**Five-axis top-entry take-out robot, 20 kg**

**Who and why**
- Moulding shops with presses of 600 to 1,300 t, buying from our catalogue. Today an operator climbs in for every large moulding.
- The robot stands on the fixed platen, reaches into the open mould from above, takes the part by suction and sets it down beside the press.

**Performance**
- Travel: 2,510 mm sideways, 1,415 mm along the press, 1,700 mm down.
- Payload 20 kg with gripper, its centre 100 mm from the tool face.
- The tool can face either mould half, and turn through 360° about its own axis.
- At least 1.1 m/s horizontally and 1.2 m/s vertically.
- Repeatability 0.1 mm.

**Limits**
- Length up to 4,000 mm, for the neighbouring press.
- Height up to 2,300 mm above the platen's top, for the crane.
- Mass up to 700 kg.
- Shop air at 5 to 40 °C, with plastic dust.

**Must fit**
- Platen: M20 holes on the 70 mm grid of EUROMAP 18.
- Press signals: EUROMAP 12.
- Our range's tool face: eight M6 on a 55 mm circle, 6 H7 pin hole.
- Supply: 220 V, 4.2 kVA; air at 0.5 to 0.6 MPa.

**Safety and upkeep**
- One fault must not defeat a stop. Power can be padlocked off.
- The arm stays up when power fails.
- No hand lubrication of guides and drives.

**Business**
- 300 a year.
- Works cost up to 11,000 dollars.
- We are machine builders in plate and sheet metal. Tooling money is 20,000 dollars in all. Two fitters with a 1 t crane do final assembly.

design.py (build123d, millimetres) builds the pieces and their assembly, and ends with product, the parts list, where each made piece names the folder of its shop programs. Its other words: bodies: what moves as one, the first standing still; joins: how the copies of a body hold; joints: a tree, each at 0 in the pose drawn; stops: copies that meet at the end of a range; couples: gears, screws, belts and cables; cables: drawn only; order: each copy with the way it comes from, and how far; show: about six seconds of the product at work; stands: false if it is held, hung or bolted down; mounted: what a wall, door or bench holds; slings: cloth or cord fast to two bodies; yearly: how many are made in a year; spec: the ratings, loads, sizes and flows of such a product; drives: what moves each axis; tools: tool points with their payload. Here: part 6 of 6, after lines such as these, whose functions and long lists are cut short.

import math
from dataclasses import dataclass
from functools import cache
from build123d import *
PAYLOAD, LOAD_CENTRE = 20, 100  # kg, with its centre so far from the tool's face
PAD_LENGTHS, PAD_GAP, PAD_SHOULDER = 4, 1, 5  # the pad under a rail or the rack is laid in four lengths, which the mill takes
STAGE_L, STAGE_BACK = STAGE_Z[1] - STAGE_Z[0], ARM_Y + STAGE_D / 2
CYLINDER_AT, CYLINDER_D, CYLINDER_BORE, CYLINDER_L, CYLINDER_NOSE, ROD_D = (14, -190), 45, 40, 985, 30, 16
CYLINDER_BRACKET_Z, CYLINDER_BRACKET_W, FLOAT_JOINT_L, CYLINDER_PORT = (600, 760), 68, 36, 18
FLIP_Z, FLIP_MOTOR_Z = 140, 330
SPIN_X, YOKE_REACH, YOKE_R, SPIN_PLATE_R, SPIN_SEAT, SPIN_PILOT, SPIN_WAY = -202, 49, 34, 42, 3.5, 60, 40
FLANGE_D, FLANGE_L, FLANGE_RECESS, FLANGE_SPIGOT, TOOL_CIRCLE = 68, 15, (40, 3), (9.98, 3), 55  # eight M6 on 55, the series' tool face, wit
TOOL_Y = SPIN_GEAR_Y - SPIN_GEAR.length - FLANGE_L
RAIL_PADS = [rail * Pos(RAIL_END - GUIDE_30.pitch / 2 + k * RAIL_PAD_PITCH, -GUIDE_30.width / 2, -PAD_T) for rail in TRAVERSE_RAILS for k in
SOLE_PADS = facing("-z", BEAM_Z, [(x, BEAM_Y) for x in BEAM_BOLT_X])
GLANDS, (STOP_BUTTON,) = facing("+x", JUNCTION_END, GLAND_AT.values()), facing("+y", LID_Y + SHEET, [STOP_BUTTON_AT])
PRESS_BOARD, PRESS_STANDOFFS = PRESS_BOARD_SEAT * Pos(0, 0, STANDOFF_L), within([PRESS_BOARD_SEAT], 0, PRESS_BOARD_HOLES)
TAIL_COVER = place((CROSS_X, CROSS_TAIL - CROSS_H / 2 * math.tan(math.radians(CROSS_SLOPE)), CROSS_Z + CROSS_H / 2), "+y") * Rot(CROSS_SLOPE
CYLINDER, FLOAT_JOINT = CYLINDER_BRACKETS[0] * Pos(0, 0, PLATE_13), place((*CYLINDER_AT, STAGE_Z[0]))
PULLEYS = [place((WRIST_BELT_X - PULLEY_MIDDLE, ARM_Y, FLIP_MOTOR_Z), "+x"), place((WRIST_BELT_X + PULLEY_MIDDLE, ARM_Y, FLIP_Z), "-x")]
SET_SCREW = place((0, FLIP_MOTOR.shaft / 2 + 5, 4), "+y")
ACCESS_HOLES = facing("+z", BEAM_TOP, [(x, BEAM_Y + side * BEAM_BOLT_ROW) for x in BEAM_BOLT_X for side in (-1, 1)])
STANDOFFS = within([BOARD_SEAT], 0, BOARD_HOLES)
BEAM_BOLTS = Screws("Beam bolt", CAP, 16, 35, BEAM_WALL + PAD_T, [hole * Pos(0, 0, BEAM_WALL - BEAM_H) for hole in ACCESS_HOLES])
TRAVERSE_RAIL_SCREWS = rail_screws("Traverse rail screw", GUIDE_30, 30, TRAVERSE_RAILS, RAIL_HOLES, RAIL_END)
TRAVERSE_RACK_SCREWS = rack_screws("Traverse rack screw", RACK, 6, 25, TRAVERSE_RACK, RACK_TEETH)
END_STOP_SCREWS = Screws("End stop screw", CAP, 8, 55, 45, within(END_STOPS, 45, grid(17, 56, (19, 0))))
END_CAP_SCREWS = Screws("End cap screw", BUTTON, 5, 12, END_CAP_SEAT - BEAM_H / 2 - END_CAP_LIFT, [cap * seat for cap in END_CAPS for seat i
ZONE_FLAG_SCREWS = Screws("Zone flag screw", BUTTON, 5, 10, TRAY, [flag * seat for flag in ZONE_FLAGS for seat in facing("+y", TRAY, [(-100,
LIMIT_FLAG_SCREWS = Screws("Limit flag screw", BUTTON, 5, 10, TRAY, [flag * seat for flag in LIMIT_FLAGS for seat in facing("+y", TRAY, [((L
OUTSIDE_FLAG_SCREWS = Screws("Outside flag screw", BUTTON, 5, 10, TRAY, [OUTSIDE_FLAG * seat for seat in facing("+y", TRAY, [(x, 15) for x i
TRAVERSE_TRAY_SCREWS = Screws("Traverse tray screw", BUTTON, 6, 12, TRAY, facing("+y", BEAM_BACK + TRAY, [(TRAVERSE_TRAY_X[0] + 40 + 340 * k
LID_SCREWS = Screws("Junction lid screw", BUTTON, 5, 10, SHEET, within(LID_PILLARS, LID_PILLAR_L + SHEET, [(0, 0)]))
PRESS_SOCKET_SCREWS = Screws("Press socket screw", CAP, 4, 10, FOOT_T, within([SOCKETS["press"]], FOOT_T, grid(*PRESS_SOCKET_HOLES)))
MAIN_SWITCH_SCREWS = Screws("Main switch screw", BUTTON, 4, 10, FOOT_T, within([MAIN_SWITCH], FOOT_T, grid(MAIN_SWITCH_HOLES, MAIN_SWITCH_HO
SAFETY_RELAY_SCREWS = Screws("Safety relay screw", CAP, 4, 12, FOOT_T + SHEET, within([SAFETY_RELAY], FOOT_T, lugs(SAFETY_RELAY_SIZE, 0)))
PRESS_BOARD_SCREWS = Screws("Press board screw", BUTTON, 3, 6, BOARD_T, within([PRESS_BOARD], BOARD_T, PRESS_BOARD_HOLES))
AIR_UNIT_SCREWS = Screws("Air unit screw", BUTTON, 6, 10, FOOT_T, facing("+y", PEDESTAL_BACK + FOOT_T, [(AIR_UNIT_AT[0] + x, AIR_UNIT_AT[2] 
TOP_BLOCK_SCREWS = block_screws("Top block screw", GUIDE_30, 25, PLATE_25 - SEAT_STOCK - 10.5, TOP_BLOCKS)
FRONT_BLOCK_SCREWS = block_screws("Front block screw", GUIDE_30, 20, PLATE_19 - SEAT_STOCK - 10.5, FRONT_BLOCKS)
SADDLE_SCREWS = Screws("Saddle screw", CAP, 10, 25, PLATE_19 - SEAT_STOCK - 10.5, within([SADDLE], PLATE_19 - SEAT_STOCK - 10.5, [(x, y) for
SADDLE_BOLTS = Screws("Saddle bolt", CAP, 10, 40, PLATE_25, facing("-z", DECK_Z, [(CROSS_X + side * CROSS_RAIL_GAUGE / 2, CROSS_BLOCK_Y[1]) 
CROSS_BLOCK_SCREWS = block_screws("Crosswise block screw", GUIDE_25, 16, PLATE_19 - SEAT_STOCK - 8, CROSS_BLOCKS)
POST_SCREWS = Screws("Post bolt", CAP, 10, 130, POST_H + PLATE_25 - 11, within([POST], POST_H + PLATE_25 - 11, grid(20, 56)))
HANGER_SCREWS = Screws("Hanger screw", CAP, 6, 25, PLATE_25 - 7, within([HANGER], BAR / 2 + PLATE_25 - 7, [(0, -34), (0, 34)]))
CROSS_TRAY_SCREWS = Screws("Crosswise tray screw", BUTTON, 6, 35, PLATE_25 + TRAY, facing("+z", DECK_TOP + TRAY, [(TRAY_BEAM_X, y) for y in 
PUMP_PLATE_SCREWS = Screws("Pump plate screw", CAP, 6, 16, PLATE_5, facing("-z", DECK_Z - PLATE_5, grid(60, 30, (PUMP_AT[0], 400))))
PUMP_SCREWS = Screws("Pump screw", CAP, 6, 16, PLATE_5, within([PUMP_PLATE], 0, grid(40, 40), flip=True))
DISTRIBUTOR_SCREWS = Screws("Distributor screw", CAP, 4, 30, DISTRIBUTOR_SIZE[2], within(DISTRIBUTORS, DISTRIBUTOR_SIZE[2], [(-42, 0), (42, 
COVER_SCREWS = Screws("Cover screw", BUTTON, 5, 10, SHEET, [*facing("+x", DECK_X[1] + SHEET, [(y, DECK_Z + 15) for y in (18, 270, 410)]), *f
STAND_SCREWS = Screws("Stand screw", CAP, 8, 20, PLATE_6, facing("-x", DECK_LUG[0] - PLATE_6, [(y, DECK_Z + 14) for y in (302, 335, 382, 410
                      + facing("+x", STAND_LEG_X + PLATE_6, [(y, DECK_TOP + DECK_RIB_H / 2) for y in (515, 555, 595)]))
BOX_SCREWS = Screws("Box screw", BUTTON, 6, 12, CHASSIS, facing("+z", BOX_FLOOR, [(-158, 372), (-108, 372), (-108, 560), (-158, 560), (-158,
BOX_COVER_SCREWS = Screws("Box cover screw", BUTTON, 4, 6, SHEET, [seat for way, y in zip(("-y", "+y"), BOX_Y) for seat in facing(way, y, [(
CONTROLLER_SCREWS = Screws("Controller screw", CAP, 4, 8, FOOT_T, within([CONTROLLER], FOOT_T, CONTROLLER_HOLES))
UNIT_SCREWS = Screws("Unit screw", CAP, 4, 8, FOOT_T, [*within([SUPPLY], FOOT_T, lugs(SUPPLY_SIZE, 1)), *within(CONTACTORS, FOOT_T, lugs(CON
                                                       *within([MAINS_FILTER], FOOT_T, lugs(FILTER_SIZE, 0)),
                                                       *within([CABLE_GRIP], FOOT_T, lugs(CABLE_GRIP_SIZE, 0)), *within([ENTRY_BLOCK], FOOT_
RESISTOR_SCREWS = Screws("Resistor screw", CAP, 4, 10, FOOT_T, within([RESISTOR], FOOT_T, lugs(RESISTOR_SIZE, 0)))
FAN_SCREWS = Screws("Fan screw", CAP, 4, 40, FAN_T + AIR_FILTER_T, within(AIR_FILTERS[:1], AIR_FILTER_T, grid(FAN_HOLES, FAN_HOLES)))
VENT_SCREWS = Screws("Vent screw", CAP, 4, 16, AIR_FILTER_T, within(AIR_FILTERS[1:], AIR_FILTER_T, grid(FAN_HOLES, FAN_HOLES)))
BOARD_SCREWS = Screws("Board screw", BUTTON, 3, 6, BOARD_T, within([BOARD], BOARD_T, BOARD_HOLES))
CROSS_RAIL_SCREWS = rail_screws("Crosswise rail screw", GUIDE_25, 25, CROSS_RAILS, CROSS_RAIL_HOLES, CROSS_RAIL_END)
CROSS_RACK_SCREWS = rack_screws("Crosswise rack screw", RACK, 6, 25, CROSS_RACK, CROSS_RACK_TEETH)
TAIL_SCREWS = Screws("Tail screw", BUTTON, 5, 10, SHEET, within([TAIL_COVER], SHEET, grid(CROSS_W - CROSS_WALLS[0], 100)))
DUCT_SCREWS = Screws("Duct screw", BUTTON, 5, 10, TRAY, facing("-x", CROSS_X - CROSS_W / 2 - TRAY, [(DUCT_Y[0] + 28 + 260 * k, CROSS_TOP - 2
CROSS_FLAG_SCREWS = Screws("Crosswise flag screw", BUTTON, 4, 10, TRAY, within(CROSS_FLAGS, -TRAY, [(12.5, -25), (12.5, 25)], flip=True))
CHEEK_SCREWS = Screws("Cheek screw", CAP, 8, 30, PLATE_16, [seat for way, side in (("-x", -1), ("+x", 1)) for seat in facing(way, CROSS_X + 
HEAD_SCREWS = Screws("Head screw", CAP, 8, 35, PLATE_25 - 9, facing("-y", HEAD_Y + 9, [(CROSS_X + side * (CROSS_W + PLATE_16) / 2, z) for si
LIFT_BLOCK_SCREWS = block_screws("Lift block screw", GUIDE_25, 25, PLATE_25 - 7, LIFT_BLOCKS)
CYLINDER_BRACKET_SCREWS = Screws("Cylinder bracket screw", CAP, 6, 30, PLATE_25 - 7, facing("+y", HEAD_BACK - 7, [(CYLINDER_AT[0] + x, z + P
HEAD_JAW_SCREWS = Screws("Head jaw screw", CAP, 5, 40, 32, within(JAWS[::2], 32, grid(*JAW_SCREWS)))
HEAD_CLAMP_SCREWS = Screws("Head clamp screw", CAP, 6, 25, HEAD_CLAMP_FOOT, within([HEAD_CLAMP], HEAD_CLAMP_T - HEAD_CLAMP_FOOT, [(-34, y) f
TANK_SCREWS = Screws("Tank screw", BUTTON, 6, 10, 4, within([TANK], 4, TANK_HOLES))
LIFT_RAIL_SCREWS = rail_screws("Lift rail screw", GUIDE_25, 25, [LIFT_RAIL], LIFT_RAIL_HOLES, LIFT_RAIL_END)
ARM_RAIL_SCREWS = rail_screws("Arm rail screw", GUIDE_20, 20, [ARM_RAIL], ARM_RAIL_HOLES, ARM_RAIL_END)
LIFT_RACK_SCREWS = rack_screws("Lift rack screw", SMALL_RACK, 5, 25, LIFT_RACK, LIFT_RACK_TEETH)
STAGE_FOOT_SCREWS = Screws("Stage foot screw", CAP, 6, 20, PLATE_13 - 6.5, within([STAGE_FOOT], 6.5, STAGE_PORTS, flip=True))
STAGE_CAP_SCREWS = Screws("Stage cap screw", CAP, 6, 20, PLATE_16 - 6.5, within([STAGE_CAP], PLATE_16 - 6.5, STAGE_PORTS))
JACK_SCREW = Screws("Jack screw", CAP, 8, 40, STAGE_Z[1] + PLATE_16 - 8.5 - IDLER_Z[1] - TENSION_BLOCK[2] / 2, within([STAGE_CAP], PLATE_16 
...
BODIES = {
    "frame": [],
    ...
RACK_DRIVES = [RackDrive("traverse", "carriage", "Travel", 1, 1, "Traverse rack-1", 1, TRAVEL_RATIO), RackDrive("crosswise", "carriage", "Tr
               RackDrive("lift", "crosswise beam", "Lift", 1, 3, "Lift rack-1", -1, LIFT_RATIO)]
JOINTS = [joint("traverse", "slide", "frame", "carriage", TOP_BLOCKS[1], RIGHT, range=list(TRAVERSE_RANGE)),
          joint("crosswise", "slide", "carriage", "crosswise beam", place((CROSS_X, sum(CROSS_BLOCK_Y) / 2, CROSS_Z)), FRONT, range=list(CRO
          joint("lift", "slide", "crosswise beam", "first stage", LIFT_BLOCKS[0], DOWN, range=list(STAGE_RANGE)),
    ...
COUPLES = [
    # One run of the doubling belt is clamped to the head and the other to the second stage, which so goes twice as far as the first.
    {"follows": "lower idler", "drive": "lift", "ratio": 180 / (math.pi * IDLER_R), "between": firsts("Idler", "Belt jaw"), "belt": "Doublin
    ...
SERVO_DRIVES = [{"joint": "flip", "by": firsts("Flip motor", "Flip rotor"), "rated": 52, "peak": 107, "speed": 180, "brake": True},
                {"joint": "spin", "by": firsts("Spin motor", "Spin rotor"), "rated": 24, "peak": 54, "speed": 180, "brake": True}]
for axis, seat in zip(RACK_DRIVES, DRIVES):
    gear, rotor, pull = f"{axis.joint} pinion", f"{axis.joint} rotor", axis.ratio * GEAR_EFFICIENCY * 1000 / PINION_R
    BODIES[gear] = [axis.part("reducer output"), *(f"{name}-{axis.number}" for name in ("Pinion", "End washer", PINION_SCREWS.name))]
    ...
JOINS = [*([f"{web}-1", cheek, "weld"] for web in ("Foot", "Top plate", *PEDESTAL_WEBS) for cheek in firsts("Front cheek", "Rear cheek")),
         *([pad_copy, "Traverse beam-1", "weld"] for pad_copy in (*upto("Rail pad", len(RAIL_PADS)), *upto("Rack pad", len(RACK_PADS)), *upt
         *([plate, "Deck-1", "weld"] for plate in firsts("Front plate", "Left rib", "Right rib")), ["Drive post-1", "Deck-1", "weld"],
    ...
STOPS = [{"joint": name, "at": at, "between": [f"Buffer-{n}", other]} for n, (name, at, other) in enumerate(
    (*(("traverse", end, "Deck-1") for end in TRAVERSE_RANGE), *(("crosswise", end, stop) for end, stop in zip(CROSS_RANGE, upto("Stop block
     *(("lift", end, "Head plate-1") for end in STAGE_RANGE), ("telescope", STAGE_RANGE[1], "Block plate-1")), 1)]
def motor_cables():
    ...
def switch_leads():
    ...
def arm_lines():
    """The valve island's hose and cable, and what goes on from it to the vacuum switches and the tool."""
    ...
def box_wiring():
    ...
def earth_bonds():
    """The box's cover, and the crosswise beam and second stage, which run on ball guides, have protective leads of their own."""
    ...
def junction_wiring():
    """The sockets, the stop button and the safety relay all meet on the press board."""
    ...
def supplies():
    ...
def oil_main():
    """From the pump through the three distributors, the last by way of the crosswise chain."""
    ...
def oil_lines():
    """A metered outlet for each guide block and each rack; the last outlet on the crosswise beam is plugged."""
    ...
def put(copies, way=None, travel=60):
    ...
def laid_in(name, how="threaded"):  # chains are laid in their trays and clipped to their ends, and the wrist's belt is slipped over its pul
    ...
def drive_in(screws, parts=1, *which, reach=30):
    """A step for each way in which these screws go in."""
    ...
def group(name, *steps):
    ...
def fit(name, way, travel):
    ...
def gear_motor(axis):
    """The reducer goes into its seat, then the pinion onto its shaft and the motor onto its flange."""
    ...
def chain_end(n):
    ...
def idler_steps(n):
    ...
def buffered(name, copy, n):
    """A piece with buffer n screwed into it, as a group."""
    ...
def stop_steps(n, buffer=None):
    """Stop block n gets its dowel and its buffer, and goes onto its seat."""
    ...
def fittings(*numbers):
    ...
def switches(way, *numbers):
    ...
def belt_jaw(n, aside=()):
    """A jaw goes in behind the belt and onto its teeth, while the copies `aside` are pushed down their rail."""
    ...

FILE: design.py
ORDER = [step for steps in (
    # pedestal and traverse beam
    put("Foot"), put("Front cheek", UP), *(put(web, BACK, 200) for web in PEDESTAL_WEBS), put("Rear cheek", BACK, 100), put("Top plate", UP), put(some("Dowel", 1, 2), UP),
    group("beam", put("Traverse beam"), put(upto("Rail pad", PAD_LENGTHS), FRONT), put(upto("Rail pad", len(RAIL_PADS))[PAD_LENGTHS:] + upto("Rack pad", PAD_LENGTHS), UP), put(upto("Sole pad", len(SOLE_PADS)), DOWN)),
    fit("beam", UP, 60), drive_in(BEAM_BOLTS, reach=170), put(upto("Hole plug", len(ACCESS_HOLES)), UP),
    put(some("Traverse rail", 1), FRONT), put(some("Traverse rail", 2), UP), drive_in(TRAVERSE_RAIL_SCREWS), put("Traverse rack", UP), drive_in(TRAVERSE_RACK_SCREWS),
    put(upto("Zone flag", 2) + upto("Limit flag", 2) + firsts("Outside flag"), BACK), drive_in(ZONE_FLAG_SCREWS), drive_in(LIMIT_FLAG_SCREWS), drive_in(OUTSIDE_FLAG_SCREWS),
    put("Traverse tray", BACK), drive_in(TRAVERSE_TRAY_SCREWS), chain_end(1),
    group("junction box", put("Junction box"), put("Junction end", LEFT), put("Gland end", RIGHT), put(firsts("Mains socket", "Press socket", "Pendant socket"), DOWN),
          put(["Socket nut-1", "Gland nut-5"], UP, 30), drive_in(PRESS_SOCKET_SCREWS), put(upto("Press socket nut", 4), UP, 15), put(upto("Cable gland", len(GLANDS)), RIGHT), put(upto("Gland nut", len(GLANDS)), LEFT, 20),
          put("Main switch", UP, 80), drive_in(MAIN_SWITCH_SCREWS), put(upto("Main switch nut", 4), DOWN, 15)),
    fit("junction box", BACK, 60), put([*upto("Lid pillar", 4), *upto("Press board standoff", len(PRESS_STANDOFFS)), *studs("pedestal")], BACK, 160),
    put(firsts("Safety relay", "Press board"), BACK, 160), drive_in(SAFETY_RELAY_SCREWS, reach=140), drive_in(PRESS_BOARD_SCREWS, reach=140), put("Fence socket", DOWN), put(some("Gland nut", 6), UP, 30),
    group("junction lid", put("Junction lid"), put("Lid gasket", FRONT), put("Stop button", BACK), put("Panel nut", FRONT), put(studs("junction lid"), FRONT), put("Earth nut", BACK)),
    fit("junction lid", BACK, 60), drive_in(LID_SCREWS), put("Filter regulator", BACK), drive_in(AIR_UNIT_SCREWS),
    # carriage
    *(put(some("Traverse block", n, n + 3), LEFT, 700) for n in (3, 2, 1)), fittings(1, 2, 3, 4, 5, 6),
    group("deck", put("Deck"), put("Front plate", FRONT), put(firsts("Left rib", "Right rib", "Drive post"), UP), put(studs("deck"), UP), gear_motor(RACK_DRIVES[0]),
          put("Chain hanger", DOWN), drive_in(HANGER_SCREWS), chain_end(2), switches(RIGHT, 1, 2), switches(LEFT, 3),
          put("Pump plate", DOWN), drive_in(PUMP_PLATE_SCREWS), put(upto("Oil distributor", 2), UP), drive_in(DISTRIBUTOR_SCREWS, 3, 1, 2)),
    fit("deck", UP, 220), drive_in(TOP_BLOCK_SCREWS), drive_in(FRONT_BLOCK_SCREWS),
    *(steps for n in (1, 2) for steps in (buffered(f"end stop {n}", f"End stop-{n}", n), fit(f"end stop {n}", UP, 100))), drive_in(END_STOP_SCREWS),
    put(some("End cap", 1), LEFT), put(some("End cap", 2), RIGHT), drive_in(END_CAP_SCREWS),
    put("Tray beam", DOWN), put("Tray prop", UP), put("Crosswise tray", UP), drive_in(CROSS_TRAY_SCREWS), chain_end(3),
    group("saddle", put("Saddle"), put(upto("Crosswise block", 4), UP), drive_in(CROSS_BLOCK_SCREWS), fittings(7, 8, 9, 10), stop_steps(1), stop_steps(2), switches(UP, 4, 5)),
    put(some("Dowel", 3, 4), UP), fit("saddle", UP, 80), drive_in(SADDLE_SCREWS), drive_in(SADDLE_BOLTS),
    # crosswise beam and its drive
    group("crosswise beam", put("Crosswise beam"), put(upto("Crosswise rail", 2), DOWN), drive_in(CROSS_RAIL_SCREWS), put("Crosswise rack", UP, 160), drive_in(CROSS_RACK_SCREWS, reach=150),
          put(upto("Crosswise flag", 2), DOWN), drive_in(CROSS_FLAG_SCREWS), put("Tail cover", xyz(TAIL_COVER.z_axis.direction)), drive_in(TAIL_SCREWS), put("Cable duct", LEFT), drive_in(DUCT_SCREWS), chain_end(4)),
    fit("crosswise beam", BACK, 1700), put(studs("crosswise beam", "head"), UP), put(some("Oil distributor", 3), UP), drive_in(DISTRIBUTOR_SCREWS, 3, 3), stop_steps(3, 3), stop_steps(4, 4),
    group("crosswise drive", put("Drive plate"), gear_motor(RACK_DRIVES[1])), fit("crosswise drive", UP, 160), drive_in(POST_SCREWS),
    # control box
    group("box cover", put("Box cover"), put("Box side", RIGHT), put("Beacon", UP), put(some("Panel nut", 2), DOWN, 240), put(studs("box cover"), DOWN, 240), put(some("Earth nut", 2), UP)),
    group("control box", put("Box stand"), put("Box chassis", UP), drive_in(BOX_SCREWS), put(upto("Board standoff", len(STANDOFFS)), RIGHT), put("IO board", RIGHT), drive_in(BOARD_SCREWS),
          put(firsts("Cable grip", "Entry block"), UP), drive_in(UNIT_SCREWS, 6, 5, 6, reach=70),
          put("Controller", RIGHT, 140), drive_in(CONTROLLER_SCREWS, reach=130), put("Fan", LEFT), put(upto("Air filter", 2), LEFT), drive_in(FAN_SCREWS), drive_in(VENT_SCREWS),
          put(studs("chassis", "chassis top"), RIGHT), put(firsts("Drive cable entry", "Supply cable entry"), LEFT),
          put([*firsts("Power supply", "Mains filter"), *upto("Contactor", 2)], UP, 240), drive_in(UNIT_SCREWS, 6, 1, 2, 3, 4, reach=100), put("Braking resistor", RIGHT), drive_in(RESISTOR_SCREWS),
          fit("box cover", UP, 240), drive_in(BOX_COVER_SCREWS)),
    fit("control box", UP, 420), drive_in(STAND_SCREWS), put("Air tank", UP, 100), drive_in(TANK_SCREWS), put("Balance regulator", UP),
    # the two stages and the wrist, built on the bench
    group("first stage", put("First stage"), put("Lift rail", BACK), drive_in(LIFT_RAIL_SCREWS), put("Arm rail", LEFT), drive_in(ARM_RAIL_SCREWS), put("Lift rack", BACK), drive_in(LIFT_RACK_SCREWS),
          *(put(some("Lift block", n), UP, STAGE_L + 60) for n in (1, 2)), *(put(some("Arm block", n), UP, 450) for n in (1, 2)), fittings(11, 12, 13, 14),
          stop_steps(5, 7), idler_steps(1), idler_steps(2), laid_in("Doubling belt"),
          put("Head clamp", BACK), belt_jaw(1), belt_jaw(3), drive_in(HEAD_JAW_SCREWS),
          buffered("stage cap", "Stage cap-1", 6), fit("stage cap", UP, 60), drive_in(STAGE_CAP_SCREWS), drive_in(JACK_SCREW)),
    group("spin unit", put("Spin plate"), put(firsts("Spin motor", "Spin rotor"), BACK), drive_in(SPIN_MOTOR_SCREWS, reach=80),
          put(firsts("Spin circular spline", "Spin flexspline", "Spin wave generator"), FRONT), drive_in(SPIN_GEAR_SCREWS),
          group("tool flange", put("Tool flange"), put(some("Clock pin", 2), BACK, 15)), fit("tool flange", FRONT, 60), drive_in(FLANGE_SCREWS)),
    group("wrist", put("Wrist frame"), put(firsts("Flip circular spline", "Flip flexspline", "Flip wave generator"), RIGHT), drive_in(FLIP_GEAR_SCREWS),
          group("yoke", put("Yoke"), put(["Dowel-10", "Clock pin-1"], RIGHT, 25)), fit("yoke", LEFT, 60), drive_in(YOKE_SCREWS),
          put(some("Pin", 5, 6), FRONT), fit("spin unit", FRONT, 110), drive_in(SPIN_PLATE_SCREWS, reach=60), put("Motor plate", RIGHT), drive_in(MOTOR_PLATE_SCREWS), put(firsts("Flip motor", "Flip rotor"), LEFT, 80),
          drive_in(FLIP_MOTOR_SCREWS, reach=130), put(upto("Wrist pulley", 2), RIGHT), *(put(some("Set screw", n), xyz((at * SET_SCREW).z_axis.direction), 12) for n, at in enumerate(PULLEYS, 1)),
          laid_in("Wrist belt", "wound"), put(upto("Cover pillar", 4), RIGHT)),
    group("hood", put("Wrist hood"), put(upto("Hood side", 2), RIGHT)),
    group("second stage", put("Second stage"), put("Valve base", FRONT), drive_in(VALVE_BASE_SCREWS), put("Vacuum valves", FRONT), drive_in(VALVE_SCREWS, reach=60), put(studs("second stage"), FRONT),
          put("Switch panel", FRONT), drive_in(PANEL_SCREWS), put(upto("Vacuum switch", 2), FRONT), drive_in(GAUGE_SCREWS), put(upto("Tool air port", 2), BACK), put("Lead grommet", LEFT), put("Arm flag", BACK), drive_in(ARM_FLAG_SCREWS),
          put("Wrist plug", DOWN), drive_in(PLUG_SCREWS), put(some("Pin", 3, 4), RIGHT), fit("wrist", RIGHT, 160), drive_in(FRAME_SCREWS), put("Oval cover", RIGHT, 80), drive_in(OVAL_SCREWS),
          fit("hood", LEFT, 120), drive_in(HOOD_SCREWS)),
    group("arm", put("Head plate"), put(upto("Head cheek", 2), BACK), drive_in(HEAD_SCREWS), gear_motor(RACK_DRIVES[2]), switches(FRONT, 6, 7, 8), put("Rack oiler", FRONT), chain_end(5),
          put(firsts("Cylinder foot", "Cylinder steady"), FRONT), drive_in(CYLINDER_BRACKET_SCREWS), put(firsts("Balance cylinder", "Piston rod"), UP, 520), put("Cylinder nut", DOWN), put("Floating joint", DOWN),
          fit("first stage", FRONT, 120), drive_in(LIFT_BLOCK_SCREWS, reach=110), drive_in(HEAD_CLAMP_SCREWS, reach=110),
          buffered("stage foot", "Stage foot-1", 5), fit("stage foot", DOWN, 60), drive_in(STAGE_FOOT_SCREWS), put("Rod nut", DOWN),
          belt_jaw(2, ["Arm block-1", "Oil fitting-13"]), put("Arm clamp", FRONT), drive_in(ARM_CLAMP_SCREWS), put("Block plate", LEFT), fit("second stage", LEFT, 200), drive_in(ARM_BLOCK_SCREWS, reach=100), drive_in(CLAMP_FOOT_SCREWS),
          put(some("Pin", 1, 2), FRONT),
          group("chain bracket", put("Chain bracket"), put(upto("Bracket cheek", 2), BACK), chain_end(6),
                put(upto("Tie mount", 4), RIGHT, 20), put(upto("Tie mount", 8)[4:], LEFT, 20), drive_in(TIE_MOUNT_SCREWS)), fit("chain bracket", FRONT, 100), drive_in(BRACKET_SCREWS)),
    fit("arm", FRONT, 350), drive_in(CHEEK_SCREWS),
    # what is left: the carriage's cover, the oil pump and the chains
    group("carriage cover", put("Carriage cover"), put("Cover lid", UP)), fit("carriage cover", RIGHT, 250), drive_in(COVER_SCREWS),
    put(firsts("Oil pump", "Oil reservoir"), UP), drive_in(PUMP_SCREWS),
    *(laid_in(f"{name} chain") for name in ("Traverse", "Crosswise", "Lift")),
) for step in steps]

product = {
    "name": "Five-axis top-entry take-out robot, 20 kg",
    "yearly": 300,
    "pieces": {**{name: {"folder": name.lower().replace(" ", "_"), "material": material, "finish": finish} for material, finish, names in MADE for name in names}, **BOUGHT},
    "bodies": BODIES, "joins": JOINS, "joints": JOINTS, "stops": STOPS, "couples": COUPLES, "drives": SERVO_DRIVES,
    "slings": [["Traverse chain-1", "frame", "carriage"], ["Crosswise chain-1", "carriage", "crosswise beam"], ["Lift chain-1", "crosswise beam", "second stage"]],
    "tools": [{"on": "Tool flange-1", "at": [SPIN_X, TOOL_Y, FLIP_Z], "payload_kg": PAYLOAD}],
    # 220 V, 19 A: mains socket, lockable 25 A main switch in both live poles, 3 x 2.5 mm2 cable, filter with 20 A breaker and earth stud, two contactors in series, controller. The 24 V supply hangs on the filter, before the contactors.
    # 310 V link, inside the controller: a drive for each motor, each with a power and an encoder cable to its own sockets. Traverse, crosswise and lift 5.5 A (16.5 A peak) on 4 x 1.5 mm2;
    #   flip 2.8 A (8.4 A) and spin 1.6 A (4.8 A) on 4 x 0.75 mm2. The controller switches the 24 V brakes of lift (0.5 A), flip and spin (0.3 A each) on two more cores of their power cables,
    #   feeds the five encoders with 5 V, 0.1 A each, keeps their turn counts on its battery, and brakes into the resistor.
    # 24 V, 4.2 A: power supply, IO board with a 4 A fuse. From its plugs: controller logic 0.5 A, brakes 1.1 A, fan 0.2 A, beacon 0.13 A, oil pump 0.8 A, valve island 0.17 A, contactors 0.2 A,
    #   and by the stop cable the press board and the safety relay, 0.4 A. Its inputs take the eight proximity switches, the two vacuum switches and the pressure switch (by the arm's cable), and the stop signal.
    # Stop: each of the safety relay's two channels runs through the junction box's button, the pendant's button, the fence's door, and a force-guided relay that the press's stop and gate hold in.
    #   When one opens, the instant contact has the controller brake all axes (0.2 s); 0.5 s later the delayed contacts drop both contactors and the safe torque off, and the contactors cut the brakes' 24 V.
    #   The pendant's reset works only through both contactors' mirror contacts. The two buttons' third contacts stop the press. Without mains, the controller's relays short the motors' windings.
    # Press, by EUROMAP 12: a force-guided relay, fed by the arm-up or the outside switch and read back, gives "mould area free" and feeds the relay that lets the mould close.
    #   The press's nine signals and the robot's seven others pass by the press cable between the press board and the controller.
    # Limits: the traverse, crosswise and lift switches mark a braking zone before each buffer. In it the controller allows only the speed from which the axis still stops short of the buffer, or brakes at once.
    #   It starts and brakes the lift at no more than 6 m/s2 at the first stage, 12 at the tool, to spare the flip's gear, and so slows it before its switch.
    # Earth: the mains socket's pin to the junction box's lid and to the stud through its back into the pedestal, the mains cable's core, unswitched, to the filter and the chassis, which meets stand and deck on masked faces;
    #   a bonding lead each to the box's cover, the crosswise beam and the second stage; the fourth core of each power cable to its motor, and from the spin motor's flange to its plate and the yoke.
    # Air, 0.5 to 0.6 MPa: padlockable venting valve, filter regulator, two chains, tank. From the tank through the lift chain to the valve island and its two vacuum ports, and through the balance regulator, at 0.45 MPa,
    #   to the balance cylinder. Tank and balance regulator have a hand bleed valve each.
    # Racks and pinions run open, inside the guard fence of the press.
    "cables": [*supplies(), *motor_cables(), *switch_leads(), *arm_lines(), *box_wiring(), *junction_wiring(), *earth_bonds(), *oil_main(), *oil_lines()],
    "order": ORDER,
    "show": [{"move": {"crosswise": 500}, "seconds": 0.7}, {"move": {"lift": 600}, "seconds": 1.0}, {"move": {"crosswise": 750}, "seconds": 0.4}, {"move": {"crosswise": 500}, "seconds": 0.4},
             {"move": {"lift": 0}, "seconds": 1.0}, {"move": {"traverse": 2200, "flip": 90, "spin": 90}, "seconds": 1.9}, {"move": {"lift": 500}, "seconds": 0.9}],
    "stands": False, "mounted": ["Foot-1"],
    "spec": {"size": [3600, None, 2065], "grams": 585000, "volts": 220, "watts": 4200, "mates": [["Tool flange-1", f"PCD {TOOL_CIRCLE}"]],
             "loads": [{"on": "Tool flange-1", "newtons": round(9.81 * PAYLOAD), "way": DOWN, "at": [SPIN_X, TOOL_Y - LOAD_CENTRE, FLIP_Z]}, {"in": "Air tank-1", "bar": 6}, {"in": "Balance cylinder-1", "bar": 6}],
             "flows": [{"of": "air", "bar": 4.5, "in": xyz((CYLINDER * Pos(0, CYLINDER_D / 2 - 2, CYLINDER_PORT)).position), "out": xyz((CYLINDER * Pos(0, 14, CYLINDER_L / 2)).position), "bore": 6}]},
}
